We sell servo motors and drives to machine builders, mostly through our web shop.
We need an AC servo motor of the 80 mm frame size with a holding brake and an absolute encoder, for vertical axes and small robots.

1. It runs on our 220 V three-phase drive, which gives 3.8 A continuously and 11.4 A at peak. We need 750 W: 2.4 N m at 3,000 rpm, 7.2 N m at peak, and speeds up to 6,000 rpm.
2. It fits existing machines: flange 80 mm square, pilot 70 h7 and 3 mm high, four 6.5 mm holes on a 90 mm circle. The shaft is 19 h6 and ends 35 mm in front of the mounting face, with a 6 x 6 x 25 key and an M5 thread 15 mm deep.
3. The four M6 socket-head bolts go in and are tightened from the motor's side.
4. The body is at most 160 mm long behind the mounting face and 105 mm high with its cable outlets. Mass is at most 4 kg.
5. The shaft bears 335 N across it at mid-key, and 167.5 N along it.
6. With the power off, the brake holds the rated 2.4 N m. It releases on 24 V DC, also when that is 10% low.
7. The encoder is 23-bit and multi-turn. A repairer can change it without disturbing the motor's bearings.
8. It runs at rated load in air of 40 °C, and is sealed to IP65.
9. Power and signal leave toward the shaft end on separate short leads with sealed round plugs, of six and nine ways. A tug on a lead must not reach its electrical joints.
10. Motors travel singly by parcel. Shaft and key must arrive unmarked.
11. We expect 30,000 a year, at a middle price.
12. The maker is a motor factory. Dedicated tooling is acceptable, but assembly is by hand with small presses, and nothing may need adjusting inside once the housing is closed.

---

**1. What the ratings ask**

- Power: 2.4 N m x 314 rad/s = 754 W. The drive's 3.8 A then calls for 0.63 N m per ampere.
- Side load: with bearing centres 65.5 mm apart and the load 33.5 mm ahead of the front one, the front bearing carries 335 x 99 / 65.5 = 506 N and the rear one 171 N.
- Keyed shaft end: at 7.2 N m the key carries 7.2 / 0.0095 = 758 N.

**2. Motor in front, brake behind, encoder last**

The motor drives the shaft directly. The brake could sit ahead of the rotor, but it could then be reached only by drawing the rotor out, and its dust would share a room with the air gap. Behind the rear bearing it is a separate unit 27.75 mm long.

**3. Two housings that meet at 79 mm**

A single tube 122 mm long would save a joint. It would also put the board that joins the coils 48.7 mm down a bore, where the phase wires must be soldered by hand. With a joint at 79 mm that board lies 5.7 mm inside the mouth.

The housings close face to face under four M4 x 55 screws. A middle cover inside carries the rear bearing, and its 75.4 mm rim centres both housings. It is at least 0.3 mm free at both ends, so it never holds the joint open.

Round-floored flutes along the corners clear the 10 mm heads of the mounting bolts by about 0.3 mm.

**4. Stator in twelve segments**

In a one-piece ring, a winding needle would have to pass a slot mouth of about 2 mm and keep a lane free between coils. Separate teeth are wound from outside, and the wire fills 73% of the lined slot. Each coil has 100 turns of 0.45 mm wire and 1.18 ohm. Two in series and two such pairs in parallel give 1.18 ohm a phase, so the cold copper loss is 3 x 3.8² x 1.18 = 51 W.

The stacks of stator and rotor are 37 mm long. At 35 mm the warm motor would give only about 6.95 N m at 11.4 A, 0.25 N m short of the peak.

The 75.08 mm ring is shrunk into a seat of 75 mm (0 / -0.03). At 120 °C the aluminium outgrows the iron by about 75 x 10e-6 x 100 = 0.075 mm, just under the smallest interference of 0.08 mm, and the ring's own tolerance can use up the rest. Retaining compound then holds it: 7.2 N m asks 7,200 / (37.5 x 8,700) = 0.02 MPa of a bond good for several.

**5. Rotor that keeps its magnets at 6,000 rpm**

Ten poles of bonded neodymium arcs lie on a 40.8 mm core. Adhesive alone might hold them, but one loose chip would jam a 0.5 mm air gap. A 0.3 mm sleeve of stainless 304 encloses them, at about 13 MPa of hoop stress, against a yield of about 205 MPa.

The C45 shaft runs in a 6204 in front, located both ways, and a 6202 behind, which slides against a wave spring as the motor warms. Both are ordered with polyurea grease rated to 150 °C. The side load bends the 19 mm circlip groove with 335 x 26.5 = 8.9 N m, or 13 MPa. Even five times that, for the sharp notch, is far under the 300 MPa or so that toughened C45 bears in rotating bending.

**6. A brake with two friction faces**

Six springs of 31.7 N give 190 N on linings of 24.8 mm mean radius. Two faces hold 2 x 190 x 0.0248 x 0.35 = 3.3 N m, and 2.6 N m if friction falls to 0.28. A single face would then need 346 N of springs for 2.4 N m, too near the coil's estimated pull of 400 N.

Six sorted spacers set the 0.15 mm gap before the brake goes in, so nothing is adjusted later. The phenolic disc slides on a square hub. A dust disc turning inside a raised ring on the rear wall keeps lining dust from the encoder.

**7. An encoder that gives along the shaft**

Bolted rigidly, the encoder would be strained whenever the shaft grows or shifts. A 0.3 mm leaf spring holds its body against turning and yields along the shaft at about 7 N/mm. One central screw and the two screws in the leaf's wings free the encoder. A loop in the signal wires lets the cover come off before they are unplugged.

**8. Leads and seals**

- A two-ear clamp is crimped on each jacket, and its ears bear on the castings. The earth core has slack, so a pull reaches it last.
- The shaft has an FKM lip seal. A 1 mm O-ring between the housings is squeezed to 0.75 mm. Gaskets lie under the power outlet and the encoder cover, and metal feet limit their squeeze. O-ring, gaskets and the signal lead's grommet are of FKM too: NBR is commonly rated to about 100 °C, and the housing is estimated at up to 123 °C.

**9. Making, at 30,000 a year**

- Housings, covers and power outlet: die-cast A380. Dies form the flutes, ribs and pockets; ribs and pockets have draft. Only seats, faces and holes are machined; the outlet needs no machining.
- Stator and rotor sheets: stamped from 0.5 mm electrical steel and bonded into packs.
- End caps of the coils: moulded PPS-GF40, for the winding's heat. Bobbin and encoder lid: moulded PA6-GF30.
- Shaft: turned, milled, toughened and ground.
- Brake body and hub: sintered. Armature and end plate: blanked from DC01 and ground flat.
- Friction disc: pressed, faced and broached.
- Magnet sleeve: cut from drawn tube. Encoder spring: blanked from hard 301 strip.
- Bought: bearings, seal, O-ring, magnets, encoder, plugs, clamps and screws.

**10. Assembly and service**

1. Wind the segments, close the ring, solder on the connection board and varnish.
2. Heat the housing to 150 °C and slide the stator in.
3. Fit the power lead, its clamp, earth lug and outlet. Solder the three phases through the open end.
4. Fit the front bearing and its circlip, then the balanced rotor with rear bearing and brake hub, and the shaft's circlip from the front.
5. Fit the middle cover and O-ring. Screw on the brake, released with 24 V so that its disc finds the hub, and plug it in.
6. Press on the dust disc with the shaft's tip on the anvil, so that no force passes the bearings. Close the brake housing with the four body screws, then drive three screws through its rear wall into the brake.
7. Fit shaft seal, encoder and cover. Test, then push a 33 mm LDPE cap over shaft and key.

**11. Check against the brief**

1. Ratings: rated torque is to be tested; the estimate is 2.44 x 37 / 35 = 2.58 N m warm at 3.8 A. Peak torque is estimated at 6.95 x 37 / 35 = 7.35 N m warm at 11.4 A. That is only 2% above the need, so peak torque is to be tested warm; the 37 mm stacks make the motor 2 mm longer than 35 mm ones would, and raise its voltage at speed by 6%. 6,000 rpm needs field weakening by the drive, to be tested.
2. Interfaces: met as drawn: flange 80 mm, pilot 70 h7 x 3, holes 4 x 6.5 on 90, shaft 19 h6 x 35, key 6 x 6 x 25, thread M5 x 15.
3. Bolt access: met at nominal size, but with only 0.3 mm free round the heads and no room for washers. A bolt can shift 0.25 mm in its hole, and a knurled head of 10.22 mm leaves only 0.16 mm, so the flutes must be deepened before the dies are cut, and gauged on castings.
4. Size: met, 144 mm long of 160 and 93 mm high of 105. Mass: estimated at 3.5 kg of 4, to be weighed.
5. Shaft loads: met for strength, by the shaft's stress above and by 0.56 x 506 + 2 x 167.5 = 618 N on the front bearing, rated at about 12.7 kN. A rearward push that overcomes the wave spring can shift the shaft by 0.2 mm, the play at the two circlips, plus the bearing's own play.
6. Holding: met by calculation down to a friction of 0.26; lining batches are to be tested. Release at 21.6 V and 120 °C is to be tested. The braked shaft has about 1.2° of play, from hub and spacers.
7. Encoder: 23 bits and multi-turn are specified, but open until point 8 is settled. Access: met; three screws free it, behind both bearings.
8. Rated load at 40 °C: missed until the encoder is settled, and the main risk. The winding is estimated at up to 141 °C, against 155 °C for class F, so its hottest spot is to be measured. The housing is estimated at 108 to 123 °C. That is hard on bearing grease, rubber and the encoder, and too hot to touch. FKM seals and grease rated to 150 °C answer the first two, at a higher price. Optical encoders are commonly rated to 85 or 105 °C, so the heat at the encoder's place has to be worked out, and whether a 23-bit one for it can be bought; if not, the motor itself must be made to run cooler. The model has neither remedy yet. With either, the motor is still to be tested at rated load. The nameplate carries a hot-surface warning, and the manual must tell machine builders to guard the motor from touch. IP65: to be tested; the cover's sealing land narrows to 1.5 mm under the signal outlet, and only 0.8 mm of metal parts the O-ring's recess from the body screws.
9. Leads and plugs: met, both leaving toward the shaft end, with IP68 round plugs of six and nine ways; relief from a tug is to be tested.
10. Parcel protection: to be tested by drops. The cap covers the whole key and leaves only 0.5 mm of the shaft bare next to the pilot; a 30 mm cap would leave 3.5 mm.
11. Volume: tooling suits it. Price: not costed; to be worked out before tooling is ordered.
12. Hand assembly without inner adjustment: met, as sorted spacers set the brake's gap before the housing closes.

design.py (build123d, millimetres) builds the pieces and their assembly, and ends with product, the parts list, where each made piece names the folder of its shop programs. Its other words: bodies: what moves as one, the first standing still; joins: how the copies of a body hold; joints: a tree, each at 0 in the pose drawn; after: joints that move first; holds_by: the pair that keeps a setting, or hand, or load; loose: taken away before the rest moves; stops: copies that meet at the end of a range; springs: their two ends; cables: drawn only; order: each copy with the way it comes from, and how far; show: about six seconds of the product at work; stands: false if it is held, hung or bolted down; mounted: what a wall, door or bench holds; in_place: wound, tied or threaded where it sits; yearly: how many are made in a year; spec: the ratings, loads, sizes and flows of such a product; drives: what moves each axis; tools: tool points with their payload; tolerances: datums, sizes and fits that matter, by piece. Part 1 of 3:

FILE: design.py
"""AC servo motor, 80 mm frame, 750 W, 220 V, with holding brake and 23-bit absolute encoder.

Pieces on the motor's axis are built with Z along it toward the rear and Y up.
A station is a distance behind the mounting face.
"""

import math

from build123d import *


# Mounting face: 80 mm servo flange, pilot 70 h7, four M6 bolts on a 90 circle
FRAME = 80
HALF = FRAME / 2
FLANGE_T, FLANGE_R = 8, 6
PILOT_D, PILOT_H, PILOT_CHAMFER = 70, 3, 1
BOLT_PCD, BOLT_D = 90, 6.5
RIM_ID, NOSE_D, DISH_DEPTH = 64, 45, 2.8
NOSE_AT = 1 - PILOT_H  # behind the shaft's shoulder, so that a hub pushed home runs free

# Body
FLUTE_EDGE, FLUTE_ROOT, FLUTE_R, EDGE_R = 25.6, 26.2, 7.5, 2.5
SEAM_AT, REAR_AT, COVER_AT, LENGTH = 79, 122, 123, 144
SCREW_ALONG, SCREW_OUT = 22, 35.6
BODY_SCREWS = [(SCREW_ALONG, SCREW_OUT), (-SCREW_OUT, SCREW_ALONG), (-SCREW_ALONG, -SCREW_OUT), (SCREW_OUT, -SCREW_ALONG)]
COVER_SCREWS = [(-x, y) for x, y in BODY_SCREWS]
BODY_TAP, COVER_TAP = 13.5, 8.5
ORING_ID, ORING_CORD, ORING_SEAT_D, ORING_DEPTH = 74, 1, 77.8, 0.75  # between the housings, which close face to face
DOWEL_D, DOWEL_L, DOWEL_SEAT, DOWEL_SLIP = 3, 8, 2.98, 3.1
SEAM_DOWEL = COVER_SCREWS[2]

# Workshop sizes
STOCK = 0.5  # on cast faces that are machined
LEAD_IN, CAST_R, EDGE_BREAK = 0.5, 0.8, 0.3
PITCH = {2: 0.4, 2.5: 0.45, 3: 0.5, 4: 0.7, 5: 0.8}
CLEAR = {2: 2.4, 2.5: 2.9, 3: 3.4, 4: 4.3}
DRILL_POINT = 140
MOUTH = 0.4  # a tapped hole's countersink, over the thread's diameter
ON_FLOOR = (Align.CENTER, Align.CENTER, Align.MIN)

# Bearings and seal
FRONT_BEARING, FRONT_RACE, FRONT_AT = (20, 47, 14), 28.6, 4  # 6204
REAR_BEARING, REAR_RACE, REAR_BEARING_AT = (15, 35, 11), 21.4, 71  # 6202
SEAL_D, SEAL_AT, SEAL_MOUTH = 30, -1.5, 0.6
SEAL_T = 4
SEAL_STOP_D, RELIEF_D, RELIEF = 28.6, 41, 0.5  # the opened circlip needs 28.4
BORE_RING_D, BORE_RING_T = 49.5, 1.75  # DIN 472 for 47
SHAFT_RING_D, SHAFT_RING_T = 19, 1.2  # DIN 471 for 20
RING_PLAY = 0.1
WAVE_GAP, WAVE_T, WAVE_PRELOAD, WAVES = 1.5, 0.4, 0.2, 3
BORE_RING_AT = FRONT_AT + FRONT_BEARING[2]

# Inside of the stator housing
FRONT_WALL_AT, BOSS_D, BOSS_END, BOSS_TIP_D = 3, 55, 21, 50.4  # its end is bevelled away from the coils
ROOM_FRONT_D, ROOM_REAR_D = 73, 74.5
RIB_T, HOUSING_RIBS, HOUSING_RIB_END = 2.6, 8, 15
STATOR_KEY_R, STATOR_KEY_AT = 1.7, (0, -36.7)  # a rib that clocks the stator between two insulators
SLOT_W, SLOT_L, SLOT_R, SLOT_AT = 13, 9, 2.5, 69.5  # way for the wires
SLOT_LIP_T, SLOT_LIP_H = 0.8, 2  # the gasket lines it

# Stator: twelve wound segments
TEETH, STATOR_D, STATOR_BORE = 12, 75, 48
STATOR_FIT, STATOR_SEAT_BAND = 0.08, (-0.03, 0)  # in a seat of M7; still tight with housing and iron at 120 C
SEAT_RELIEF, SEAT_RELIEF_W = 0.2, 1  # in the seat's corner, clear of the first sheet's sharp edge
STACK_AT, SHEET, SHEETS = 28, 0.5, 74
STACK = SHEET * SHEETS
STACK_END = STACK_AT + STACK
TOOTH_W, SHOE_W, SHOE_BACK, YOKE_FACE = 7, 10.5, 24.8, 33
JOINT_AT, JOINT_R = 35.8, 0.7  # rib and groove between segments
PEG_X, PEG_W, PEG_L, PEG_H, PEG_PLAY = 35.2, 1.5, 3.6, 2, 0.1  # the insulator's peg in the yoke
TOOTH_ANGLES = [360 / TEETH * (k + 0.5) for k in range(TEETH)]
# A slot liner wraps each side of a coil; 2.5 mm of creepage lead round its ends, and more through its overlap
LINER_T, LINER_PROUD, LINER_LAP, LINER_GAP = 0.2, 2.3, 2, 0.05
SADDLE_H, SADDLE_R, SPOOL_WALL, CHEEK_H, PEDESTAL_H = 2.7, 0.5, 1.1, 5.3, 6.7
CHEEK_IN, CHEEK_OUT, FIN_Y, FIN_END, FIN_H, POST_D = 5.9, 8.3, 6.8, 35.5, 4.5, 2.4
PIN_D, PIN_L, PIN_DEPTH, PIN_X, PIN_Y = 1, 6.5, 3, 34.2, 3
PIN_FIT, PIN_BARB = 0.01, 0.04
# Neighbouring coils lie in series, and the two opposite pairs of a phase in parallel; the enamelled wire fills 73% of a lined slot
WIRE_D, TURNS, COIL_OHMS, COIL_BUILD, COIL_GAP, WRAP_H = 0.45, 100, 1.18, 3.6, 0.03, 0.9
RING_OD, RING_ID, RING_T, RING_AT = 72, 49, 1.6, STACK_END + PEDESTAL_H
RING_NOTCH_W, RING_NOTCH_FLOOR = 7.6, 33.5  # under the housing's slot, for the wires
RING_HOLE, TERMINAL_HOLE, TERMINAL_R = 1.4, 1.4, 33.5
TERMINALS = {"U": 0, "V": 60, "W": 120}

# Rotor: ten poles
POLES, CORE_D, MAGNET_T, MAGNET_ROWS, MAGNET_CHAMFER = 10, 40.8, 2.7, 2, 0.3
MAGNET_L = STACK / MAGNET_ROWS - 0.05
CORE_RIB_W, CORE_RIB_H, CORE_HOLE, CORE_HOLE_PCD = 1.4, 0.8, 4, 30
CORE_BORE, TONGUE_W, TONGUE_TIP, TONGUE_PLAY = 22.08, 3, 10.1, 0.06  # keyed and bonded to the shaft
ROTOR_D, SLEEVE_T, SLEEVE_L = 47, 0.3, STACK - 0.4  # its bore is 0.14 over the bonded magnets
BALANCE_D, BALANCE_T, BOND = 46.6, 3, 0.03

# Shaft end: 19 h6 with a DIN 6885 key 6 x 6 x 25 and M5 x 15
SHAFT_D, SHAFT_L, TIP_CHAMFER, TIP_TAP, SHOULDER_EDGE = 19, 35, 0.8, 15, 0.15
KEY_W, KEY_L, KEY_SEAT, KEY_FIT = 6, 25, 3.5, 0.03  # keyway P9
KEY_FLOOR = SHAFT_D / 2 - KEY_SEAT
COLLAR_D, CORE_SEAT_D, STEP_D, NECK_D = 26, 22, 19.5, 14.5
HUB_SEAT_D, DUST_SEAT_D, STUB_D, STUB_TAP = 12, 11, 8, 9
UNDERCUT_W, UNDERCUT = 1, 0.2  # at the ground shoulders
BEARING_FIT, PRESS_FIT = 0.012, 0.04  # on the diameter
HUB_FIT, DUST_FIT = 0.04, 0.045  # the upper limits of s6 and u6, in bores of H7
SLIP_FIT = 0.015  # the rear bearing's seat, in the middle of H7
CAP_L, CAP_WALL, CAP_VENT, CAP_EDGE_R, CAP_BLEND = 33, 1.5, 1.2, 1, 1.2
CAP_DIMPLE_D, CAP_DIMPLE, CAP_GATE_D = 5, 0.3, 1.2
CAP_BORE, CAP_DRAFT = 19.35, 0.5

# Middle cover: both housings centre it, and it is screwed through the brake to the rear wall
SPIGOT_D, SPIGOT_L, SPIGOT_EDGE, MIDDLE_L, END_PLAY = 75.4, 3, 0.3, 11, 0.3
MIDDLE_AT = SEAM_AT - SPIGOT_L
SPIGOT_PLAY = 0.01  # the middle of h6, in a seat of H7
MIDDLE_LAND = 3.5  # a relieved end for the chuck, which also leads the O-ring on
STATOR_LEAD_IN = (MIDDLE_AT - END_PLAY, MIDDLE_AT - END_PLAY - 1.2)  # a cone from the spigot's seat to the stator's
MIDDLE_WALL, MIDDLE_HOLE, MIDDLE_RIBS, MIDDLE_BOSS_D, MIDDLE_PAD_AT = 3, 25, 6, 7.5, 3  # the brake hub passes the hole
WIRE_HOLE, WIRE_R, WIRE_BORE, MIDDLE_DOWEL = 8, 30, 3, (0, -34.5)  # the brake's plug passes the hole

# Spring-applied brake
BRAKE_AT, BRAKE_D, BRAKE_PCD = MIDDLE_AT + MIDDLE_L, 70, 61
BRAKE_BORE, POLE_BORE = 25, 18
PLATE_T, DISC_T, ARMATURE_T, BRAKE_BODY_L = 2.8, 4, 3.8, 17
AIR_GAP = 0.15  # set within 0.03 by spacers that are sorted by length; the magnet lifts up to 0.29
DISC_AT = BRAKE_AT + PLATE_T
ARMATURE_AT = DISC_AT + DISC_T
BRAKE_BODY_AT = ARMATURE_AT + ARMATURE_T + AIR_GAP
BRAKE_END = BRAKE_BODY_AT + BRAKE_BODY_L
SPACER_D, SPACER_L, SPACER_PLAY, SPACER_TAP = 5.5, BRAKE_BODY_AT - DISC_AT, 0.2, 7
PLATE_ANGLES, MOUNT_ANGLES, SPRING_ANGLES = (0, 120, 240), (60, 180, 300), range(15, 360, 60)
WALL_ANGLES, WALL_PCD, WALL_GRIP, WALL_TAP, WALL_PAD_D, WALL_SINK_D = (105, 225, 345), 59, 6, 7.5, 8, 6  # screws from the rear wall
POCKET_ID, POCKET_OD, POCKET_DEPTH = 37, 53, 13
SPRING_D, SPRING_WIRE, SPRING_COILS, SPRING_L, SPRING_FREE, SPRING_HOLE = 5, 0.8, 8, 12, 16.5, 5.5
LEAD_SLOT_W, BRAKE_SOCKET, BRAKE_SOCKET_R, BRAKE_PLUG_IN, BRAKE_PLUG_OUT = 7, (5.9, 4.5, 6), 32, 4.5, 2
POCKET_FLOOR = BRAKE_BODY_AT + POCKET_DEPTH
BOBBIN_L, BOBBIN_T, BOBBIN_PLAY = 12.7, 1, 0.3
BOBBIN_ROOT_R, BOBBIN_BORE_R = 0.6, 1.7  # where the flanges meet the barrel, inside and outside
DISC_D, LINING_ID, DISC_WEB = 54, 45, 3
HUB_AF, HUB_R, HUB_L, HUB_AT, HUB_PLAY = 18, 2, 8, BRAKE_AT + 0.5, 0.1  # 0.8 deg of play, and 0.4 at the spacers
CSK_D = 6.72  # head of ISO 10642 M3

# Brake housing and dust disc
BRAKE_HOUSING_L = REAR_AT - SEAM_AT
REAR_WALL, REAR_HOLE, BRAKE_ROOM_D, BRAKE_ROOM_DRAFT = 3.5, 17, 73.5, 1.7
KEY_RIB_W, KEY_RIB_PLAY = 8.2, 1
COVER_PILOT_D, COVER_PILOT_H = 68, 2.5
DUST_D, DUST_T, DUST_HUB_D, DUST_HUB_L, DUST_GAP = 32, 1.2, 16, 6.5, 0.8
PULLER_D, PULLER_AT, PULLER_W = 13.6, 3, 2  # a groove by which the dust disc is drawn off
BAFFLE_H = 2.5
DUST_AT = REAR_AT - REAR_WALL - DUST_GAP - DUST_T

# Encoder on its leaf spring
LEAF_AT, LEAF_T, LEAF_H, LEAF_HOLE, LEAF_CORNER = REAR_AT + COVER_PILOT_H, 0.3, 42, 12, 3
ARM_W, ARM_L, ARM_SLOT, WING_R, TAB_R = 1, 11.5, 1, 3.5, 2.5
WING_PITCH, LEAF_SCREW_PITCH = 48, 28
ENCODER_FOOT, ENCODER_D, ENCODER_L, ENCODER_HUB_D = 0.8, 38, 10, 13
ENCODER_AT = LEAF_AT + LEAF_T + ENCODER_FOOT
ENCODER_BOARD_T, STUB_END, HUB_WEB = 1.2, 133, 2.5
SOCKET_W, SOCKET_L, SOCKET_H, SOCKET_Y = 14, 6, 3.4, 14
LOOP_R, LOOP_BEND = 27.5, 10  # slack in the signal cores

# Encoder cover and its outlet
COVER_L, COVER_CROWN, COVER_EDGE_R, COVER_DRAFT = LENGTH - COVER_AT, 2, 1.2, 1
CROWN_FOOT_D, CROWN_D = 70, 46
COVER_WALL, COVER_FLOOR, BAY_W = 3, 2.5, 29
COVER_TAB, HEAD_POCKET, RELIEF_R = 3.5, 5, 4.2
LOBE_CORE_D, LOBE_CORE_R, LOBE_CORE_ANGLE = 5.5, 41, 59.3
GASKET_T, COVER_GAP, COVER_STOP_D = 1.2, COVER_AT - REAR_AT, 6.4  # free, squeezed, and the four stops
WEDGE_W, WEDGE_FOOT, WEDGE_SLOPE, WEDGE_PEAK, WEDGE_BACK = 24, 40.5, 30, 14, 43.5
LID_L, LID_T, LID_SCREW_PITCH, LID_SINK = 15, 3.5, 16.5, 1
SIGNAL_D, COLLAR_OD = 6.5, 8.2
LID_TAP, GROMMET_D, GROMMET_T = 4.2, 11, 1.2
WEDGE_HOLE, WEDGE_ROOM_W, WEDGE_ROOM_TOP = 7, 20, 38.5
SIGNAL_CLAMP_DEPTH, STOP_RIB_X, STOP_RIB_T, STOP_RIB_FOOT = 8, 5.2, 2.4, 34.5  # the clamp's ears lie between roof and two ribs

# Power outlet
OUTLET_AT, OUTLET_W, OUTLET_L, OUTLET_H, OUTLET_BASE, OUTLET_R = 61, 31, 30, 13, 6.5, 3.5
OUTLET_TOP_W, OUTLET_TOP_L, OUTLET_DRAFT, SCALLOP_DRAFT = 21, 23.5, 1.5, 12
OUTLET_SCREW_X, OUTLET_SCREW_Y = 24, 23
OUTLET_ROOM_W, OUTLET_WALL, OUTLET_STOP_D = 12.8, 2, 4.8
PAD_T, PAD_GAP = 1, 0.8  # the gasket, free and squeezed
POWER_D, POWER_HEIGHT, GLAND_D, GLAND_L, GLAND_NOSE = 10.5, 6, 12.2, 6, 1.2
SQUEEZE, LEAD_SQUEEZE = 0.2, 0.5  # of a gland's rubber by its seat and by the lead, on the diameter
POWER_CLAMP_AT = -7.3
EARTH_AT, EARTH_SPOT_D, EARTH_SPOT, LUG_T, WASHER_T = (9.2, 2), 6, 0.1, 0.8, 0.4  # under the outlet, on a bare spot
SIDE_POCKET_W, SIDE_POCKET_L = 25.4, 7.6

# A two-ear clamp is crimped on each jacket; its ears take pull and twist to the casting
CLAMP_W, CLAMP_T, CLAMP_BITE, CLAMP_PLAY, EAR_T, EAR_H = 4, 0.5, 0.4, 0.2, 2.4, 2.7

# Round waterproof plugs with a coupling nut
GLAND_NUT_D, COUPLING_D = 21.5, 25
PLUG_D, PLUG_L, GLAND_NUT_L, COUPLING_L = 18, 50, 14, 15

# Nameplate
LABEL_L, LABEL_W, LABEL_T, LABEL_AT = 50, 30, 0.2, 42


def polar(r, angle):
    return (r * math.cos(math.radians(angle)), r * math.sin(math.radians(angle)))


def slope(angle):
    return math.tan(math.radians(angle))


def outline(points, plane=Plane.XY):
    """A closed polygon; a third number rounds that corner."""
    with BuildSketch(plane) as sketch:
        with BuildLine():
            Polyline(list(dict.fromkeys(p[:2] for p in points)), close=True)
        make_face()
        for x, y, *radius in points:
            if radius:
                fillet(sketch.vertices().sort_by_distance((x, y))[0], radius[0])
    return sketch.sketch


def half_section(points):
    """A section (radius, z) to revolve about Z."""
    return outline(points, Plane.XZ)


def band(inner_d, outer_d, z0, z1):
    return half_section([(inner_d / 2, z0), (outer_d / 2, z0), (outer_d / 2, z1), (inner_d / 2, z1)])


def blind_hole(d, depth, drill=None, drilled=None):
    """A countersunk hole from z = 0 down, with the drill's point under it."""
    drill, drilled = drill or d, drilled or depth + 1
    with BuildPart() as hole:
        revolve(half_section([
            (0, 0), ((d + MOUTH) / 2, 0), (d / 2, -MOUTH / 2), (d / 2, -depth), (drill / 2, -depth),
            (drill / 2, -drilled), (0, -drilled - drill / 2 / slope(DRILL_POINT / 2))]), Axis.Z)
    return hole.part


def tapped_hole(d, depth):
    return blind_hole(d, depth, d - PITCH[d], depth + 2 * PITCH[d])


def reamed_hole(d, depth):
    return blind_hole(d, depth, round(d - 0.2, 1))


def edges_at(piece, z, kind):
    return piece.edges().filter_by(kind).filter_by(Plane.XY).filter_by_position(Axis.Z, z - 0.01, z + 0.01)


def fluted_outline():
    """The body's section: a square whose corner flutes clear the mounting bolts."""
    quarter = [(HALF, FLUTE_EDGE, EDGE_R), (FLUTE_ROOT, FLUTE_ROOT, FLUTE_R), (FLUTE_EDGE, HALF, EDGE_R)]
    points = []
    for _ in range(4):
        points += quarter
        quarter = [(-y, x, r) for x, y, r in quarter]
    return outline(points)


# Housings

def stator_housing_casting():
    """Flange, front bearing boss and stator tube as they leave the die; the web in the shaft hole is the gate."""
    seat, floor = FRONT_BEARING[1] / 2 - STOCK, DISH_DEPTH - PILOT_H
    with BuildPart() as casting:
        with BuildSketch(Plane.XY.offset(-STOCK)):
            RectangleRounded(FRAME, FRAME, FLANGE_R)
        extrude(amount=FLANGE_T + STOCK)
        extrude(fluted_outline(), amount=SEAM_AT + STOCK, dir=(0, 0, 1))
        revolve(half_section([
            (0, 0), (0, -PILOT_H), (PILOT_D / 2 + STOCK - 0.2, -PILOT_H), (PILOT_D / 2 + STOCK, -STOCK), (PILOT_D / 2, 0)]), Axis.Z)
        revolve(half_section([
            (0, -PILOT_H - 1), (0, NOSE_AT), (NOSE_D / 2, NOSE_AT, 0.4), (NOSE_D / 2 + 0.3, floor, 0.8),
            (RIM_ID / 2 - 0.6, floor, 0.8), (RIM_ID / 2 + 0.3, -PILOT_H - 1)]), Axis.Z, mode=Mode.SUBTRACT)
        revolve(half_section([
            (0, -PILOT_H), (SEAL_D / 2 - 0.3, -PILOT_H), (SEAL_D / 2 - 0.7, SEAL_AT + SEAL_T - STOCK, 0.8),
            (0, SEAL_AT + SEAL_T - STOCK)]), Axis.Z, mode=Mode.SUBTRACT)
        revolve(half_section([
            (0, FRONT_AT + STOCK), (seat - 0.5, FRONT_AT + STOCK, 0.8), (seat + 0.2, BOSS_END + STOCK),
            (BOSS_TIP_D / 2 - STOCK, BOSS_END + STOCK), (BOSS_D / 2, BOSS_END - (BOSS_D - BOSS_TIP_D) / 2),
            (BOSS_D / 2 + 0.8, FRONT_WALL_AT, 1.5), (ROOM_FRONT_D / 2, FRONT_WALL_AT, 1),
            (ROOM_REAR_D / 2, SEAM_AT + STOCK), (0, SEAM_AT + STOCK)]), Axis.Z, mode=Mode.SUBTRACT)
        with BuildSketch(Plane.XY.offset(FRONT_WALL_AT)):
            with PolarLocations((BOSS_D + ROOM_FRONT_D) / 4, HOUSING_RIBS, 180 / HOUSING_RIBS):
                Rectangle((ROOM_REAR_D - BOSS_D) / 2 + 1, RIB_T + 0.4)
        extrude(amount=HOUSING_RIB_END - FRONT_WALL_AT, taper=3)
        fillet(edges_at(casting, FRONT_WALL_AT, GeomType.LINE), CAST_R)
        with BuildSketch(Plane.XY.offset(STACK_AT + STOCK)):
            with Locations(STATOR_KEY_AT):
                Circle(STATOR_KEY_R)
        extrude(amount=FRONT_WALL_AT - 1 - STACK_AT - STOCK, taper=-1.7)
    return casting.part


EARTH_PLACE = (-EARTH_AT[0], HALF, OUTLET_AT + EARTH_AT[1])


def make_stator_housing():
    seat, stop = FRONT_BEARING[1] / 2, SEAL_AT + SEAL_T
    with BuildPart() as housing:
        add(stator_housing_casting())
        # Mounting face and pilot, turned bright after painting
        revolve(half_section([
            (PILOT_D / 2 - PILOT_CHAMFER, -PILOT_H), (PILOT_D / 2, PILOT_CHAMFER - PILOT_H), (PILOT_D / 2, 0), (FRAME, 0),
            (FRAME, -PILOT_H)]), Axis.Z, mode=Mode.SUBTRACT)
        # Seats of the seal and the front bearing, with the groove of its retaining ring
        revolve(half_section([
            (0, NOSE_AT), (SEAL_D / 2 + SEAL_MOUTH, NOSE_AT), (SEAL_D / 2, NOSE_AT + SEAL_MOUTH), (SEAL_D / 2, stop), (SEAL_STOP_D / 2, stop),
            (SEAL_STOP_D / 2, FRONT_AT - RELIEF), (RELIEF_D / 2, FRONT_AT - RELIEF), (RELIEF_D / 2, FRONT_AT), (seat, FRONT_AT),
            (seat, BOSS_END - LEAD_IN), (seat + LEAD_IN, BOSS_END), (BOSS_D / 2, BOSS_END), (BOSS_D / 2, STACK_AT),
            (0, STACK_AT)]), Axis.Z, mode=Mode.SUBTRACT)
        revolve(band(0, BORE_RING_D, BORE_RING_AT, BORE_RING_AT + BORE_RING_T + RING_PLAY), Axis.Z, mode=Mode.SUBTRACT)
        # Seats of the stator and the middle cover, and the joint face
        revolve(half_section([
            (0, STACK_AT), (STATOR_D / 2 + SEAT_RELIEF, STACK_AT), (STATOR_D / 2 + SEAT_RELIEF, STACK_AT + SEAT_RELIEF_W / 2),
            (STATOR_D / 2, STACK_AT + SEAT_RELIEF_W), (STATOR_D / 2, STATOR_LEAD_IN[1]), (SPIGOT_D / 2, STATOR_LEAD_IN[0]),
            (SPIGOT_D / 2, SEAM_AT - SPIGOT_EDGE), (SPIGOT_D / 2 + SPIGOT_EDGE, SEAM_AT), (FRAME, SEAM_AT), (FRAME, SEAM_AT + 1),
            (0, SEAM_AT + 1)]), Axis.Z, mode=Mode.SUBTRACT)
        with PolarLocations(BOLT_PCD / 2, 4, 45):
            Cylinder(BOLT_D / 2, 2 * FLANGE_T + 2, mode=Mode.SUBTRACT)
        # The mounting face's rim and the mouths of its four holes are broken
        face_edges = housing.edges().filter_by(Plane.XY).filter_by_position(Axis.Z, -0.01, 0.01)
        chamfer([e for e in face_edges if (e @ 0).length > PILOT_D / 2 + 1], EDGE_BREAK)
        with Locations([(x, y, SEAM_AT) for x, y in BODY_SCREWS]):
            add(tapped_hole(4, BODY_TAP), mode=Mode.SUBTRACT)
        with Locations((*SEAM_DOWEL, SEAM_AT)):
            add(reamed_hole(DOWEL_SEAT, DOWEL_L / 2), mode=Mode.SUBTRACT)
        # Way for the wires, and the outlet's four threads
        with BuildSketch(Plane((0, HALF, 0), (1, 0, 0), (0, -1, 0))):
            with Locations((0, SLOT_AT)):
                RectangleRounded(SLOT_W, SLOT_L, SLOT_R)
            with Locations((0, OUTLET_AT)), GridLocations(OUTLET_SCREW_X, OUTLET_SCREW_Y, 2, 2):
                Circle(3 / 2)
        extrude(amount=8, mode=Mode.SUBTRACT)
        with Locations(Plane(EARTH_PLACE, z_dir=(0, 1, 0))):
            CounterBoreHole(3 / 2, EARTH_SPOT_D / 2, EARTH_SPOT, 8)
    return housing.part


MIDDLE_WEB_AT = REAR_BEARING_AT + REAR_BEARING[2] + WAVE_GAP - MIDDLE_AT
MIDDLE_NOSE = REAR_BEARING_AT - MIDDLE_AT
MIDDLE_TAPS = [polar(BRAKE_PCD / 2, a) for a in MOUNT_ANGLES]


def middle_cover_casting():
    """Rim, ribbed web and rear bearing boss; the web in the shaft hole is the gate."""
    seat, rim, back = REAR_BEARING[1] / 2, SPIGOT_D / 2, MIDDLE_L + STOCK
    with BuildPart() as casting:
        revolve(half_section([
            (0, MIDDLE_WEB_AT + 1.5), (MIDDLE_HOLE / 2 - 1, MIDDLE_WEB_AT + 1.5), (MIDDLE_HOLE / 2 - STOCK, MIDDLE_WEB_AT - STOCK),
            (seat - 0.9, MIDDLE_WEB_AT - STOCK, 0.8), (seat - 0.3, MIDDLE_NOSE - STOCK), (seat + MIDDLE_WALL, MIDDLE_NOSE - STOCK),
            (seat + MIDDLE_WALL + 0.6, MIDDLE_WEB_AT, 1.2), (rim - MIDDLE_WALL - 0.4, MIDDLE_WEB_AT, 1.2),
            (rim - MIDDLE_WALL + 0.2, -STOCK), (rim + 0.3, -STOCK), (rim + 0.7, back), (0, back)]), Axis.Z)
        with BuildSketch(Plane.XY.offset(MIDDLE_WEB_AT)):
            with PolarLocations((seat + rim) / 2, MIDDLE_RIBS):
                Rectangle(rim - seat - MIDDLE_WALL, RIB_T)
        extrude(amount=MIDDLE_PAD_AT + 1 - MIDDLE_WEB_AT, taper=4)
        with BuildSketch(Plane.XY.offset(MIDDLE_WEB_AT)):
            for angle in MOUNT_ANGLES:
                SlotCenterPoint(polar(BRAKE_PCD / 2 + 1.5, angle), polar(BRAKE_PCD / 2, angle), MIDDLE_BOSS_D)
            with Locations((0, MIDDLE_DOWEL[1] + 0.5)):
                Circle(MIDDLE_BOSS_D / 2 - 0.5)
        extrude(amount=MIDDLE_PAD_AT - MIDDLE_WEB_AT, taper=4)
        fillet(edges_at(casting, MIDDLE_WEB_AT, GeomType.LINE), CAST_R)
    return casting.part


def make_middle_cover():
    seat, rim = (REAR_BEARING[1] + SLIP_FIT) / 2, (SPIGOT_D - SPIGOT_PLAY) / 2
    land, step = rim - SPIGOT_EDGE, MIDDLE_L - MIDDLE_LAND
    with BuildPart() as cover:
        add(middle_cover_casting())
        revolve(half_section([
            (MIDDLE_HOLE / 2, MIDDLE_L), (MIDDLE_HOLE / 2, MIDDLE_WEB_AT), (seat, MIDDLE_WEB_AT), (seat, MIDDLE_NOSE + LEAD_IN),
            (seat + LEAD_IN, MIDDLE_NOSE), (seat + 5, MIDDLE_NOSE), (seat + 5, 0), (rim - SPIGOT_EDGE, 0), (rim, SPIGOT_EDGE),
            (rim, step - SPIGOT_EDGE), (land, step), (land, MIDDLE_L - LEAD_IN), (land - LEAD_IN, MIDDLE_L)]), Axis.Z, mode=Mode.INTERSECT)
        with Locations([(x, y, MIDDLE_L) for x, y in MIDDLE_TAPS]):
            CounterSinkHole(3 / 2, (3 + MOUTH) / 2, counter_sink_angle=90)
        with Locations((0, WIRE_R, MIDDLE_L)):
            CounterSinkHole(WIRE_HOLE / 2, WIRE_HOLE / 2 + LEAD_IN, MIDDLE_L - MIDDLE_WEB_AT + 1.5, 90)
        with Locations((*MIDDLE_DOWEL, MIDDLE_L)):
            add(reamed_hole(DOWEL_SEAT, DOWEL_L / 2), mode=Mode.SUBTRACT)
    return cover.part


BRAKE_SHOULDER = BRAKE_AT + END_PLAY - SEAM_AT
BRAKE_SEAT = BRAKE_END - SEAM_AT
WALL_SCREWS = [polar(WALL_PCD / 2, angle) for angle in WALL_ANGLES]
BRAKE_FLOOR = BRAKE_HOUSING_L - REAR_WALL
WING_SCREWS = [(side * WING_PITCH / 2, 0) for side in (1, -1)]


def brake_housing_casting():
    """A fluted cup with the brake's pads and the dust disc's baffle inside, and the cover's pilot and the encoder's pads behind."""
    room, baffle, back = BRAKE_ROOM_D / 2, DUST_D / 2 + DUST_GAP, BRAKE_HOUSING_L + STOCK
    pilot, top = COVER_PILOT_D / 2, BRAKE_HOUSING_L + COVER_PILOT_H + STOCK
    with BuildPart() as casting:
        extrude(fluted_outline().moved(Pos(0, 0, -STOCK)), amount=back + STOCK, dir=(0, 0, 1))
        revolve(half_section([
            (0, -STOCK), (SPIGOT_D / 2 - 0.3, -STOCK), (SPIGOT_D / 2 - 0.8, BRAKE_SHOULDER - STOCK), (room, BRAKE_SHOULDER - STOCK),
            (room - (BRAKE_FLOOR - BRAKE_SHOULDER) * slope(BRAKE_ROOM_DRAFT), BRAKE_FLOOR, 1.5),
            (baffle + 2.4, BRAKE_FLOOR, 0.8), (baffle + 2.1, BRAKE_FLOOR - BAFFLE_H), (baffle + 0.3, BRAKE_FLOOR - BAFFLE_H),
            (baffle, BRAKE_FLOOR, 0.8), (0, BRAKE_FLOOR)]), Axis.Z, mode=Mode.SUBTRACT)
        revolve(band(0, COVER_PILOT_D, BRAKE_HOUSING_L, back), Axis.Z, mode=Mode.SUBTRACT)
        revolve(half_section([
            (pilot - 2.6, BRAKE_HOUSING_L), (pilot - 2.3, top), (pilot + 0.3, top), (pilot + STOCK, back),
            (pilot + STOCK, BRAKE_HOUSING_L)]), Axis.Z)
        with BuildSketch(Plane.XY.offset(BRAKE_HOUSING_L)):
            with Locations(WING_SCREWS):
                Circle(MIDDLE_BOSS_D / 2)
        extrude(amount=COVER_PILOT_H + STOCK, taper=5)
        fillet([e for e in edges_at(casting, BRAKE_HOUSING_L, GeomType.CIRCLE) if e.is_closed and e.radius < pilot], CAST_R)
        with BuildSketch(Plane.XY.offset(BRAKE_FLOOR)):
            with Locations(WALL_SCREWS):
                Circle(WALL_PAD_D / 2)
        extrude(amount=BRAKE_SEAT - STOCK - BRAKE_FLOOR, taper=5)
        # The rib that takes the middle cover's dowel
        with BuildSketch(Plane.XY.offset(BRAKE_FLOOR)):
            with Locations(MIDDLE_DOWEL):
                Circle(KEY_RIB_W / 2)
                Rectangle(KEY_RIB_W, KEY_RIB_W / 2 + 0.4, align=(Align.CENTER, Align.MAX))
        extrude(amount=BRAKE_SHOULDER - STOCK - BRAKE_FLOOR, taper=BRAKE_ROOM_DRAFT)
    return casting.part


def make_brake_housing():
    pilot, top = (COVER_PILOT_D - 0.2) / 2, BRAKE_HOUSING_L + COVER_PILOT_H
    with BuildPart() as housing:
        add(brake_housing_casting())
        revolve(half_section([
            (FRAME, 0), (ORING_SEAT_D / 2, 0), (ORING_SEAT_D / 2, ORING_DEPTH), (SPIGOT_D / 2 + SPIGOT_EDGE, ORING_DEPTH),
            (SPIGOT_D / 2, ORING_DEPTH + SPIGOT_EDGE), (SPIGOT_D / 2, BRAKE_SHOULDER), (REAR_HOLE / 2, BRAKE_SHOULDER),
            (REAR_HOLE / 2, top), (pilot - LEAD_IN, top), (pilot, top - LEAD_IN), (pilot, BRAKE_HOUSING_L), (FRAME, BRAKE_HOUSING_L)]),
            Axis.Z, mode=Mode.INTERSECT)
        with Locations([(x, y, BRAKE_HOUSING_L) for x, y in BODY_SCREWS]):
            Hole(CLEAR[4] / 2)
        with Locations([(x, y, BRAKE_HOUSING_L) for x, y in COVER_SCREWS]):
            add(tapped_hole(3, COVER_TAP), mode=Mode.SUBTRACT)
        with Locations([(x, y, top) for x, y in WING_SCREWS]):
            CounterSinkHole(3 / 2, (3 + MOUTH) / 2, COVER_PILOT_H + REAR_WALL + 1, 90)
        with Locations([(x, y, BRAKE_SEAT) for x, y in WALL_SCREWS]):
            Cylinder(WALL_PAD_D / 2, 2 * STOCK, align=(Align.CENTER, Align.CENTER, Align.MAX), mode=Mode.SUBTRACT)
        with Locations([(x, y, top) for x, y in WALL_SCREWS]):
            CounterBoreHole(CLEAR[3] / 2, WALL_SINK_D / 2, top - BRAKE_SEAT - WALL_GRIP, top - BRAKE_SEAT)
        with Locations(Location((*SEAM_DOWEL, 0), (180, 0, 0)), Location((*MIDDLE_DOWEL, BRAKE_SHOULDER), (180, 0, 0))):
            add(blind_hole(DOWEL_SLIP, DOWEL_L / 2), mode=Mode.SUBTRACT)
    return housing.part


# Encoder cover and the two outlets

COVER_SIDE = COVER_L - COVER_CROWN
LID_PLANE = Plane(
    (0, WEDGE_FOOT + polar(LID_L / 2, WEDGE_SLOPE)[1], polar(LID_L / 2, WEDGE_SLOPE)[0]),
    (1, 0, 0), (0, *polar(1, -WEDGE_SLOPE)))


def screw_reliefs(screws, z):
    """Room round four screw heads, open to the side and to the flute."""
    with BuildSketch(Plane.XY.offset(z)) as sketch:
        with Locations([(x + math.copysign(4, x), y + math.copysign(4, y)) for x, y in screws]):
            RectangleRounded(2 * RELIEF_R + 8, 2 * RELIEF_R + 8, RELIEF_R)
    return sketch.sketch


def cover_room():
    """Round for the pilot, with four bays that keep the wall even, and a channel under the wedge."""
    with BuildPart() as room:
        with BuildSketch() as bays:
            Circle(COVER_PILOT_D / 2 + 0.1)
            with PolarLocations(0, 2, 0, 180):
                RectangleRounded(FRAME - 2 * COVER_WALL, BAY_W, 2)
            fillet([v for v in bays.vertices() if abs(math.hypot(v.X, v.Y) - COVER_PILOT_D / 2 - 0.1) < 0.01], 1.5)
        extrude(amount=COVER_SIDE - COVER_FLOOR, taper=2.5)
        fillet(room.edges().group_by(Axis.Z)[-1], CAST_R)
        with BuildSketch():
            RectangleRounded(WEDGE_ROOM_W, WEDGE_ROOM_TOP, 2, align=(Align.CENTER, Align.MIN))
        extrude(amount=COVER_L - COVER_FLOOR, taper=2.2)
        fillet(room.edges().group_by(Axis.Z)[-1], CAST_R)
        with Locations((0, 0, COVER_SIDE - COVER_FLOOR)):
            Cone(CROWN_FOOT_D / 2 - 3, CROWN_D / 2, COVER_CROWN, align=ON_FLOOR)
        add(stop_ribs(), mode=Mode.SUBTRACT)
    return room.part


def wedge_plan():
    """The outlet wedge seen from above, drafted toward the rear."""
    front, rear = WEDGE_W / 2, WEDGE_W / 2 - COVER_L * slope(COVER_DRAFT)
    return outline([(-front, 0), (front, 0), (rear, COVER_L), (-rear, COVER_L)], Plane.XZ)


def stop_ribs():
    """Two ribs under the wedge; their sloping ends keep the signal lead's clamp from turning."""
    _, y, z = LID_PLANE.from_local_coords((0, -EAR_T / 2 - CLAMP_PLAY, 0))
    top, foot = ((height, z + (y - height) * slope(WEDGE_SLOPE)) for height in (WEDGE_ROOM_TOP + 0.5, STOP_RIB_FOOT))
    floor = COVER_L - COVER_FLOOR + 0.5
    with BuildPart() as ribs:
        with BuildSketch(Plane.XY.offset(floor)):
            with Locations((0, STOP_RIB_FOOT - 0.5)), GridLocations(2 * STOP_RIB_X, 0, 2, 1):
                RectangleRounded(STOP_RIB_T, 2 * (top[0] - foot[0]), CAST_R, align=(Align.CENTER, Align.MIN))
        extrude(amount=top[1] - floor, taper=3)
        extrude(outline([top, foot, (foot[0] - 2, foot[1]), (foot[0] - 2, floor), (top[0], floor)], Plane.YZ),
                amount=WEDGE_W, both=True, mode=Mode.INTERSECT)
    return ribs.part


def head_pockets():
    """Room for the heads of the body screws, which lie under the cover; the lobes behind them are cored out."""
    with BuildPart() as pockets:
        extrude(screw_reliefs(BODY_SCREWS, 0), amount=HEAD_POCKET, taper=4)
        with BuildSketch(Plane.XY.offset(HEAD_POCKET)):
            with PolarLocations(LOBE_CORE_R, 4, LOBE_CORE_ANGLE):
                Circle(LOBE_CORE_D / 2)
        extrude(amount=COVER_SIDE - COVER_FLOOR - HEAD_POCKET, taper=3)
    return pockets.part


def encoder_cover_casting():
    peak = WEDGE_FOOT + WEDGE_PEAK * slope(WEDGE_SLOPE)
    with BuildPart() as wedge:
        extrude(outline([(CROWN_D / 2 - 5, 0), (WEDGE_FOOT, 0), (peak, WEDGE_PEAK, 1.5), (WEDGE_BACK, COVER_L, 1),
                         (CROWN_D / 2 - 5, COVER_L)], Plane.YZ), amount=WEDGE_W, both=True)
        extrude(wedge_plan(), amount=FRAME, both=True, mode=Mode.INTERSECT)
    with BuildPart() as cover:
        extrude(fluted_outline(), amount=COVER_SIDE, taper=COVER_DRAFT)
        fillet(cover.edges().group_by(Axis.Z)[-1], COVER_EDGE_R)
        with Locations((0, 0, COVER_SIDE)):
            Cone(CROWN_FOOT_D / 2, CROWN_D / 2, COVER_CROWN, align=ON_FLOOR)
        add(wedge.part)
        add(cover_room(), mode=Mode.SUBTRACT)
        extrude(screw_reliefs(COVER_SCREWS, COVER_TAB), amount=COVER_L, taper=-1.5, mode=Mode.SUBTRACT)
        add(head_pockets(), mode=Mode.SUBTRACT)
        # Four feet stop the screws at the gasket's working thickness
        with BuildSketch():
            with Locations(COVER_SCREWS):
                Circle(COVER_STOP_D / 2)
        extrude(amount=-COVER_GAP, taper=10)
    return cover.part


def make_encoder_cover():
    with BuildPart() as cover:
        add(encoder_cover_casting())
        with Locations([(x, y, COVER_TAB) for x, y in COVER_SCREWS]):
            Hole(CLEAR[3] / 2, COVER_TAB + COVER_GAP)
        with Locations(LID_PLANE), GridLocations(LID_SCREW_PITCH, 0, 2, 1):
            add(tapped_hole(2.5, LID_TAP), mode=Mode.SUBTRACT)
        with Locations(LID_PLANE):
            CounterSinkHole(WEDGE_HOLE / 2, (WEDGE_HOLE + MOUTH) / 2, SIGNAL_CLAMP_DEPTH + 2, 90)
    return cover.part


def cover_gasket_outline():
    with BuildSketch() as sketch:
        add(fluted_outline())
        add(screw_reliefs(BODY_SCREWS + COVER_SCREWS, 0), mode=Mode.SUBTRACT)
    return sketch.sketch


def make_cover_gasket():
    with BuildPart() as gasket:
        extrude(cover_gasket_outline(), amount=GASKET_T)
        Hole(COVER_PILOT_D / 2)
    return gasket.part


def lid_holes():
    """Recess and neck for the grommet, and the two screw holes."""
    with BuildPart() as holes:
        revolve(half_section([
            (0, 0), (GROMMET_D / 2 + 0.35, 0), (GROMMET_D / 2 + 0.3, GROMMET_T - 0.2),
            ((COLLAR_OD - SQUEEZE) / 2, GROMMET_T - 0.2), ((COLLAR_OD - 1.5 * SQUEEZE) / 2, LID_T), (0, LID_T)]), Axis.Z)
        with BuildSketch():
            with GridLocations(LID_SCREW_PITCH, 0, 2, 1):
                Circle(CLEAR[2.5] / 2)
        extrude(amount=LID_T, taper=1)
    return holes.part


def make_encoder_lid():
    """It lies on the wedge's slope; +Y points down the slope, and that end stands upright on the motor."""
    with BuildPart() as lid:
        extrude(outline([(-LID_L / 2, 0), (LID_L / 2, 0), (LID_L / 2 - LID_T * slope(WEDGE_SLOPE), LID_T, 0.6),
                         (1.5 - LID_L / 2, LID_T, 1.5)], Plane.YZ), amount=WEDGE_W, both=True)
        with BuildSketch():
            RectangleRounded(WEDGE_W - 0.4, LID_L + 1, 1.5)
        extrude(amount=LID_T, taper=2, mode=Mode.INTERSECT)
        add(lid_holes(), mode=Mode.SUBTRACT)
        with BuildSketch(Plane.XY.offset(LID_T - LID_SINK)):
            with GridLocations(LID_SCREW_PITCH, 0, 2, 1):
                Circle(2.4)
        extrude(amount=LID_SINK, taper=-2, mode=Mode.SUBTRACT)
    return lid.part


def make_encoder_grommet():
    bore = (SIGNAL_D - LEAD_SQUEEZE) / 2
    with BuildPart() as grommet:
        revolve(half_section([
            (bore, 0), (GROMMET_D / 2, 0), (GROMMET_D / 2, GROMMET_T), (COLLAR_OD / 2, GROMMET_T),
            (COLLAR_OD / 2, LID_T + 1.5, 0.5), (bore, LID_T + 1.5)]), Axis.Z)
    return grommet.part


POWER_JACKET_END = POWER_CLAMP_AT + CLAMP_W + 0.5


def clamp_diameter(lead_d):
    return lead_d + 2 * (CLAMP_T - CLAMP_BITE)


def gland_outline(width, y):
    """The U round the power lead, standing on the housing at y."""
    r = width / 2
    with BuildSketch(Plane.XZ.offset(-y)) as sketch:
        with BuildLine():
            Polyline((-r, POWER_HEIGHT), (-r - 0.3, 0), (r + 0.3, 0), (r, POWER_HEIGHT))
            ThreePointArc((r, POWER_HEIGHT), (0, POWER_HEIGHT + r), (-r, POWER_HEIGHT))
        make_face()
    return sketch.sketch


def outlet_room():
    """What the die's core forms: the notch for the gland, the clamp's slot, the wire channel and two side pockets."""
    front, rear, roof = -OUTLET_L / 2, OUTLET_L / 2 - 3, OUTLET_H - OUTLET_WALL
    clamp_d, ear_top = clamp_diameter(POWER_D), POWER_HEIGHT + EAR_T / 2 + CLAMP_PLAY
    with BuildPart() as pockets:
        with BuildSketch():
            with Locations((0, EARTH_AT[1] + 0.3)):
                RectangleRounded(SIDE_POCKET_W, SIDE_POCKET_L, 2)
        extrude(amount=OUTLET_BASE + 1, taper=4)
        fillet(pockets.edges().group_by(Axis.Z)[-1], CAST_R)
        with BuildSketch(Plane.XY.offset(ear_top)):
            with Locations((0, POWER_CLAMP_AT + CLAMP_W / 2)):
                RectangleRounded(clamp_d + 2 * (EAR_H + CLAMP_PLAY), CLAMP_W + CLAMP_PLAY, 0.5)
        extrude(amount=-ear_top, taper=-3)
    with BuildPart() as room:
        extrude(outline([(front + GLAND_L - 1, 0), (rear, 0), (rear - 0.4, OUTLET_BASE, 2),
                         (front + OUTLET_TOP_L - 0.8, roof, 2), (front + GLAND_L - 1, roof)], Plane.YZ), amount=HALF, both=True)
        with BuildSketch():
            RectangleRounded(OUTLET_ROOM_W, OUTLET_L - 6, 2)
        extrude(amount=OUTLET_H, taper=3, mode=Mode.INTERSECT)
        extrude(gland_outline(GLAND_D - SQUEEZE, front - 1), amount=GLAND_L + 1, dir=(0, 1, 0))
        extrude(gland_outline(clamp_d + 2 * CLAMP_PLAY, front), amount=POWER_JACKET_END + LEAD_IN - front, dir=(0, 1, 0))
        add(pockets.part)
    return room.part


def outlet_body():
    """A low base, and a hood that slopes to both sides and to the rear, scalloped for four screws."""
    front, w, top = -OUTLET_L / 2, OUTLET_W / 2, OUTLET_TOP_W / 2
    with BuildPart() as hood:
        extrude(outline([(-w - 1, 0), (w + 1, 0), (w + 1, OUTLET_BASE - 2), (top, OUTLET_H, 0.8), (-top, OUTLET_H, 0.8),
                         (-w - 1, OUTLET_BASE - 2)], Plane.XZ.offset(-OUTLET_L)), amount=2 * OUTLET_L, dir=(0, -1, 0))
        extrude(outline([(1 - front, OUTLET_BASE), (1 - front, OUTLET_H + 1), (front + OUTLET_TOP_L - 1, OUTLET_H + 1)],
                        Plane.YZ.offset(-OUTLET_W)), amount=2 * OUTLET_W, dir=(1, 0, 0), mode=Mode.SUBTRACT)
    with BuildPart() as body:
        with BuildSketch(Plane.XY.offset(PAD_GAP)):
            RectangleRounded(OUTLET_W, OUTLET_L, OUTLET_R)
        extrude(amount=OUTLET_H, taper=OUTLET_DRAFT)
        add(hood.part, mode=Mode.INTERSECT)
        with BuildSketch(Plane.XY.offset(OUTLET_BASE)):
            with GridLocations(OUTLET_SCREW_X + 6, OUTLET_SCREW_Y + 6, 2, 2):
                RectangleRounded(12.8, 12.8, 3.4)
        extrude(amount=OUTLET_H, taper=-SCALLOP_DRAFT, mode=Mode.SUBTRACT)
    return body.part


def outlet_holes():
    with BuildPart() as holes:
        with GridLocations(OUTLET_SCREW_X, OUTLET_SCREW_Y, 2, 2):
            Cone(CLEAR[3] / 2 - 0.1, CLEAR[3] / 2 + 0.3, OUTLET_BASE, align=ON_FLOOR)
    return holes.part


def make_power_outlet():
    with BuildPart() as outlet:
        add(outlet_body())
        add(outlet_room(), mode=Mode.SUBTRACT)
        # Four feet stop the screws at the gasket's working thickness
        with BuildSketch(Plane.XY.offset(PAD_GAP)):
            with GridLocations(OUTLET_SCREW_X, OUTLET_SCREW_Y, 2, 2):
                Circle(OUTLET_STOP_D / 2 + 0.3)
        extrude(amount=-PAD_GAP, taper=10)
        add(outlet_holes(), mode=Mode.SUBTRACT)
    return outlet.part


def make_power_gasket():
    """Flat gasket, the lip that lines the housing's slot, and the lead's gland in one moulding."""
    front, slot = -OUTLET_L / 2, Plane((0, SLOT_AT - OUTLET_AT, -SLOT_LIP_H))
    with BuildPart() as gasket:
        with BuildSketch():
            RectangleRounded(OUTLET_W, OUTLET_L, OUTLET_R)
            with GridLocations(OUTLET_SCREW_X + 4, OUTLET_SCREW_Y + 4, 2, 2):
                RectangleRounded(OUTLET_STOP_D + 5, OUTLET_STOP_D + 5, OUTLET_STOP_D / 2 + 0.5, mode=Mode.SUBTRACT)
            # Windows for the lead's clamp and the earth lug
            with Locations((0, POWER_CLAMP_AT + CLAMP_W / 2)):
                RectangleRounded(POWER_D / 2 + 1, CLAMP_W + 1, 0.5, mode=Mode.SUBTRACT)
            with Locations(EARTH_AT):
                Circle(EARTH_SPOT_D / 2 + 0.4, mode=Mode.SUBTRACT)
                RectangleRounded(10, 3.6, 0.5, align=(Align.MAX, Align.CENTER), mode=Mode.SUBTRACT)
        extrude(amount=PAD_T)
        with BuildSketch(slot):
            RectangleRounded(SLOT_W, SLOT_L, SLOT_R)
        extrude(amount=SLOT_LIP_H)
        with BuildSketch(slot):
            RectangleRounded(SLOT_W - 2 * SLOT_LIP_T, SLOT_L - 2 * SLOT_LIP_T, SLOT_R - SLOT_LIP_T)
        extrude(amount=SLOT_LIP_H + PAD_T, mode=Mode.SUBTRACT)
        extrude(gland_outline(GLAND_D, front - GLAND_NOSE), amount=GLAND_L + GLAND_NOSE, dir=(0, 1, 0))
        with BuildSketch(Plane.XZ.offset(-front + GLAND_NOSE)):
            with Locations((0, POWER_HEIGHT)):
                Circle((POWER_D - LEAD_SQUEEZE) / 2)
        extrude(amount=-GLAND_L - GLAND_NOSE, mode=Mode.SUBTRACT)
    return gasket.part


def make_nameplate():
    with BuildPart() as plate:
        with BuildSketch():
            RectangleRounded(LABEL_L, LABEL_W, 2)
        extrude(amount=LABEL_T)
    return plate.part


# Stator

HALF_PITCH = 180 / TEETH


def segment_outline():
    """One T: yoke, tooth and shoe along +X, a rib on one joint and a groove in the other."""
    joint = YOKE_FACE * slope(HALF_PITCH)
    side = [(STATOR_BORE / 2 - 2, SHOE_W / 2), (SHOE_BACK, SHOE_W / 2), (SHOE_BACK, TOOTH_W / 2), (YOKE_FACE, TOOTH_W / 2),
            (YOKE_FACE, joint), (HALF, HALF * slope(HALF_PITCH))]
    with BuildSketch() as sketch:
        add(outline([(x, -y) for x, y in side] + side[::-1]))
        Circle((STATOR_D + STATOR_FIT) / 2, mode=Mode.INTERSECT)
        Circle(STATOR_BORE / 2, mode=Mode.SUBTRACT)
        with Locations(polar(JOINT_AT, HALF_PITCH)):
            Circle(JOINT_R)
        with Locations(polar(JOINT_AT, -HALF_PITCH)):
            Circle(JOINT_R + 0.03, mode=Mode.SUBTRACT)
    return sketch.sketch


def peg_outline(play):
    with BuildSketch() as sketch:
        with Locations((PEG_X, 0)):
            SlotOverall(PEG_L - play, PEG_W - play, rotation=90)
    return sketch.sketch


def make_stator_lamination():
    with BuildPart() as lamination:
        extrude(segment_outline(), amount=SHEET)
        extrude(peg_outline(0), amount=SHEET, mode=Mode.SUBTRACT)
    return lamination.part


def slot_middle(x, clear):
    """The y at x of a line that stays so far clear of the joint between two segments."""
    return x * slope(HALF_PITCH) - clear / math.cos(math.radians(HALF_PITCH))

LINER_L = STACK + 2 * LINER_PROUD
LIP_CLEAR = LINER_GAP + LINER_T + COIL_GAP


def liner_path(inset=0):
    """Lip, shoe, tooth, yoke and the flap that parts the phases: the liner's outside, or a line so far within it."""
    shoe, tooth, yoke = SHOE_BACK + inset, TOOTH_W / 2 + inset, YOKE_FACE - inset
    ends = [Vector(x, slot_middle(x, clear)) + Vector(polar(inset, HALF_PITCH - 90))
            for x, clear in ((SHOE_BACK + LINER_T + LINER_LAP, LIP_CLEAR), (SHOE_BACK + LINER_T, LINER_GAP))]
    return [tuple(ends[0])[:2], (shoe, slot_middle(shoe, LIP_CLEAR + inset)), (shoe, tooth), (yoke, tooth),
            (yoke, slot_middle(yoke, LINER_GAP + inset)), tuple(ends[1])[:2]]


def make_slot_liner():
    """Drawn with lip and flap folded over the finished coil; z = 0 at the middle of the stack."""
    outside, inside = ([path[0], *((x, y, radius) for x, y in path[1:-1]), path[-1]]
                       for path, radius in ((liner_path(), 2 * LINER_T), (liner_path(LINER_T), LINER_T)))
    with BuildPart() as liner:
        extrude(outline(outside + inside[::-1]), amount=LINER_L / 2, both=True)
    return liner.part


def saddle_room():
    with BuildPart() as room:
        with BuildSketch():
            with Locations(((SHOE_BACK + YOKE_FACE) / 2, 0)):
                RectangleRounded(YOKE_FACE - SHOE_BACK - 1, TOOTH_W - 2 * SPOOL_WALL, 0.6)
        extrude(amount=SADDLE_H - SPOOL_WALL, taper=2)
    return room.part


def make_insulator():
    """The end of a spool: z = 0 lies on the stack's end, and the slot liners reach up its sides."""
    half, back = TOOTH_W / 2, YOKE_FACE + SPOOL_WALL
    with BuildPart() as insulator:
        # Inner and outer coil walls, with the posts for the two pins
        with BuildSketch():
            with Locations((SHOE_BACK, 0)):
                Rectangle(2 * SPOOL_WALL, 2 * CHEEK_IN, align=(Align.MAX, Align.CENTER))
            Circle(STATOR_BORE / 2, mode=Mode.SUBTRACT)
        extrude(amount=CHEEK_H, taper=0.5)
        with BuildSketch():
            with Locations((YOKE_FACE, 0)):
                Rectangle(SPOOL_WALL, 2 * CHEEK_OUT, align=(Align.MIN, Align.CENTER))
                with GridLocations(0, 2 * PIN_Y, 1, 2):
                    Rectangle(PIN_X + POST_D / 2 - YOKE_FACE, POST_D, align=(Align.MIN, Align.CENTER))
        extrude(amount=CHEEK_H, taper=0.5)
        # Saddle over the tooth
        extrude(outline([(-half, 0), (half, 0), (half, SADDLE_H, SADDLE_R), (-half, SADDLE_H, SADDLE_R)], Plane.YZ.offset(SHOE_BACK - 0.2)),
                amount=YOKE_FACE - SHOE_BACK + 0.4, dir=(1, 0, 0))
        add(saddle_room(), mode=Mode.SUBTRACT)
        # Pedestal of the connection ring, and two fins; the housing's rib enters between those of two neighbours
        with BuildSketch(Plane.XY.offset(CHEEK_H)):
            with Locations((YOKE_FACE + SPOOL_WALL / 2, 0)):
                Rectangle(SPOOL_WALL - 0.15, 2 * PIN_Y - POST_D - 0.4)
        extrude(amount=PEDESTAL_H - CHEEK_H, taper=1)
        with BuildSketch():
            with Locations((back - 0.3, 0)), GridLocations(0, 2 * FIN_Y, 1, 2):
                Rectangle(FIN_END - back + 0.3, 1, align=(Align.MIN, Align.CENTER))
        extrude(amount=FIN_H, taper=1)
        # Foot with the peg that locates it on the yoke
        with BuildSketch():
            with Locations((back - 0.3, 0)):
                Rectangle(PEG_X + PEG_W / 2 + 0.5 - back, 2 * PIN_Y - 1, align=(Align.MIN, Align.CENTER))
        extrude(amount=SPOOL_WALL, taper=2)
        extrude(peg_outline(PEG_PLAY), amount=-PEG_H, taper=2)
        with Locations((PIN_X, 0, CHEEK_H)), GridLocations(0, 2 * PIN_Y, 1, 2):
            Hole((PIN_D - PIN_FIT) / 2, PIN_DEPTH)
    return insulator.part


def make_coil():
    """The winding round one tooth, z = 0 at the middle of the stack, with both ends wrapped round their pins."""
    first, last = SHOE_BACK + LINER_T + COIL_GAP, YOKE_FACE - LINER_T - COIL_GAP
    web, head, corner = TOOTH_W / 2 + LINER_T + COIL_GAP, STACK / 2 + SADDLE_H, SADDLE_R + LINER_T
    least = slot_middle(first, LIP_CLEAR + LINER_T + COIL_GAP) - web
    full = first + (COIL_BUILD - least) / slope(HALF_PITCH)
    with BuildPart() as coil:
        for x, build in ((first, least), (full, COIL_BUILD), (last, COIL_BUILD)):
            with BuildSketch(Plane.YZ.offset(x)):
                RectangleRounded(2 * (web + build), 2 * (head + build), build + corner)
        loft(ruled=True)
        with BuildSketch(Plane.YZ.offset(first)):
            RectangleRounded(2 * web, 2 * head, SADDLE_R)
        extrude(amount=last - first, mode=Mode.SUBTRACT)
        with BuildSketch(Plane.XY.offset(STACK / 2 + CHEEK_H + 0.02)):
            with GridLocations(0, 2 * PIN_Y, 1, 2):
                with Locations((PIN_X, 0)):
                    Circle(PIN_D / 2 + WIRE_D)
                    Rectangle(2, WIRE_D, align=(Align.MAX, Align.CENTER))
                    Circle(PIN_D / 2 + 0.02, mode=Mode.SUBTRACT)
        extrude(amount=WRAP_H)
    return coil.part


def make_pin(d, length, lead):
    with BuildPart() as pin:
        Cylinder(d / 2, length, align=ON_FLOOR)
        chamfer(pin.edges().filter_by(GeomType.CIRCLE), lead)
    return pin.part


def make_coil_pin():
    """Two barbs at its foot bite into the insulator's post."""
    with BuildPart() as pin:
        add(make_pin(PIN_D, PIN_L, 0.15))
        with Locations([(0, 0, z) for z in (PIN_DEPTH / 5, PIN_DEPTH / 2)]):
            Cone(PIN_D / 2 - 0.02, PIN_D / 2 + PIN_BARB, PIN_DEPTH / 5, align=ON_FLOOR)
    return pin.part


def pin_places(angle):
    """Start and finish pin of the tooth at that angle."""
    return [tuple(Vector(PIN_X, side * PIN_Y).rotate(Axis.Z, angle))[:2] for side in (-1, 1)]


def ring_outline():
    with BuildSketch() as sketch:
        Circle(RING_OD / 2)
        with Locations((0, RING_NOTCH_FLOOR)):
            RectangleRounded(RING_NOTCH_W, RING_NOTCH_W, 1, align=(Align.CENTER, Align.MIN), mode=Mode.SUBTRACT)
    return sketch.sketch


def make_connection_ring():
    with BuildPart() as ring:
        with BuildSketch():
            add(ring_outline())
            Circle(RING_ID / 2, mode=Mode.SUBTRACT)
            with Locations([place for angle in TOOTH_ANGLES for place in pin_places(angle)]):
                Circle(RING_HOLE / 2, mode=Mode.SUBTRACT)
            with Locations([polar(TERMINAL_R, angle) for angle in TERMINALS.values()]):
                Circle(TERMINAL_HOLE / 2, mode=Mode.SUBTRACT)
        extrude(amount=RING_T)
    return ring.part


# Rotor

COLLAR_END = STACK_AT - BALANCE_T
SHAFT_STEPS = [  # diameter, and the station where it ends
    (SHAFT_D, -PILOT_H),
    (FRONT_BEARING[0] - 0.05, FRONT_AT - SHAFT_RING_T),  # the seal's track
    (FRONT_BEARING[0] + BEARING_FIT, BORE_RING_AT),
    (COLLAR_D, COLLAR_END),
    (CORE_SEAT_D + PRESS_FIT, STACK_END + BALANCE_T + LEAD_IN),
    (STEP_D, REAR_BEARING_AT),
    (REAR_BEARING[0] + BEARING_FIT, REAR_BEARING_AT + REAR_BEARING[2] + 1),
    (NECK_D, HUB_AT),
    (HUB_SEAT_D + HUB_FIT, HUB_AT + HUB_L + 1),
    (HUB_SEAT_D - 0.2, DUST_AT),
    (DUST_SEAT_D + DUST_FIT, DUST_AT + DUST_HUB_L + LEAD_IN),
    (STUB_D - 0.02, STUB_END),
]

UNDERCUTS = [  # seat, and the station where its undercut begins
    (FRONT_BEARING[0], BORE_RING_AT - UNDERCUT_W), (CORE_SEAT_D, COLLAR_END), (REAR_BEARING[0], REAR_BEARING_AT),
    (HUB_SEAT_D, HUB_AT), (DUST_SEAT_D, DUST_AT)]
CORE_KEY_FLOOR, CORE_KEY_AT = TONGUE_TIP - 0.2, STACK_AT - TONGUE_W / 2 - 0.2
SHAFT_GROOVE = (FRONT_AT - SHAFT_RING_T - RING_PLAY, FRONT_AT)
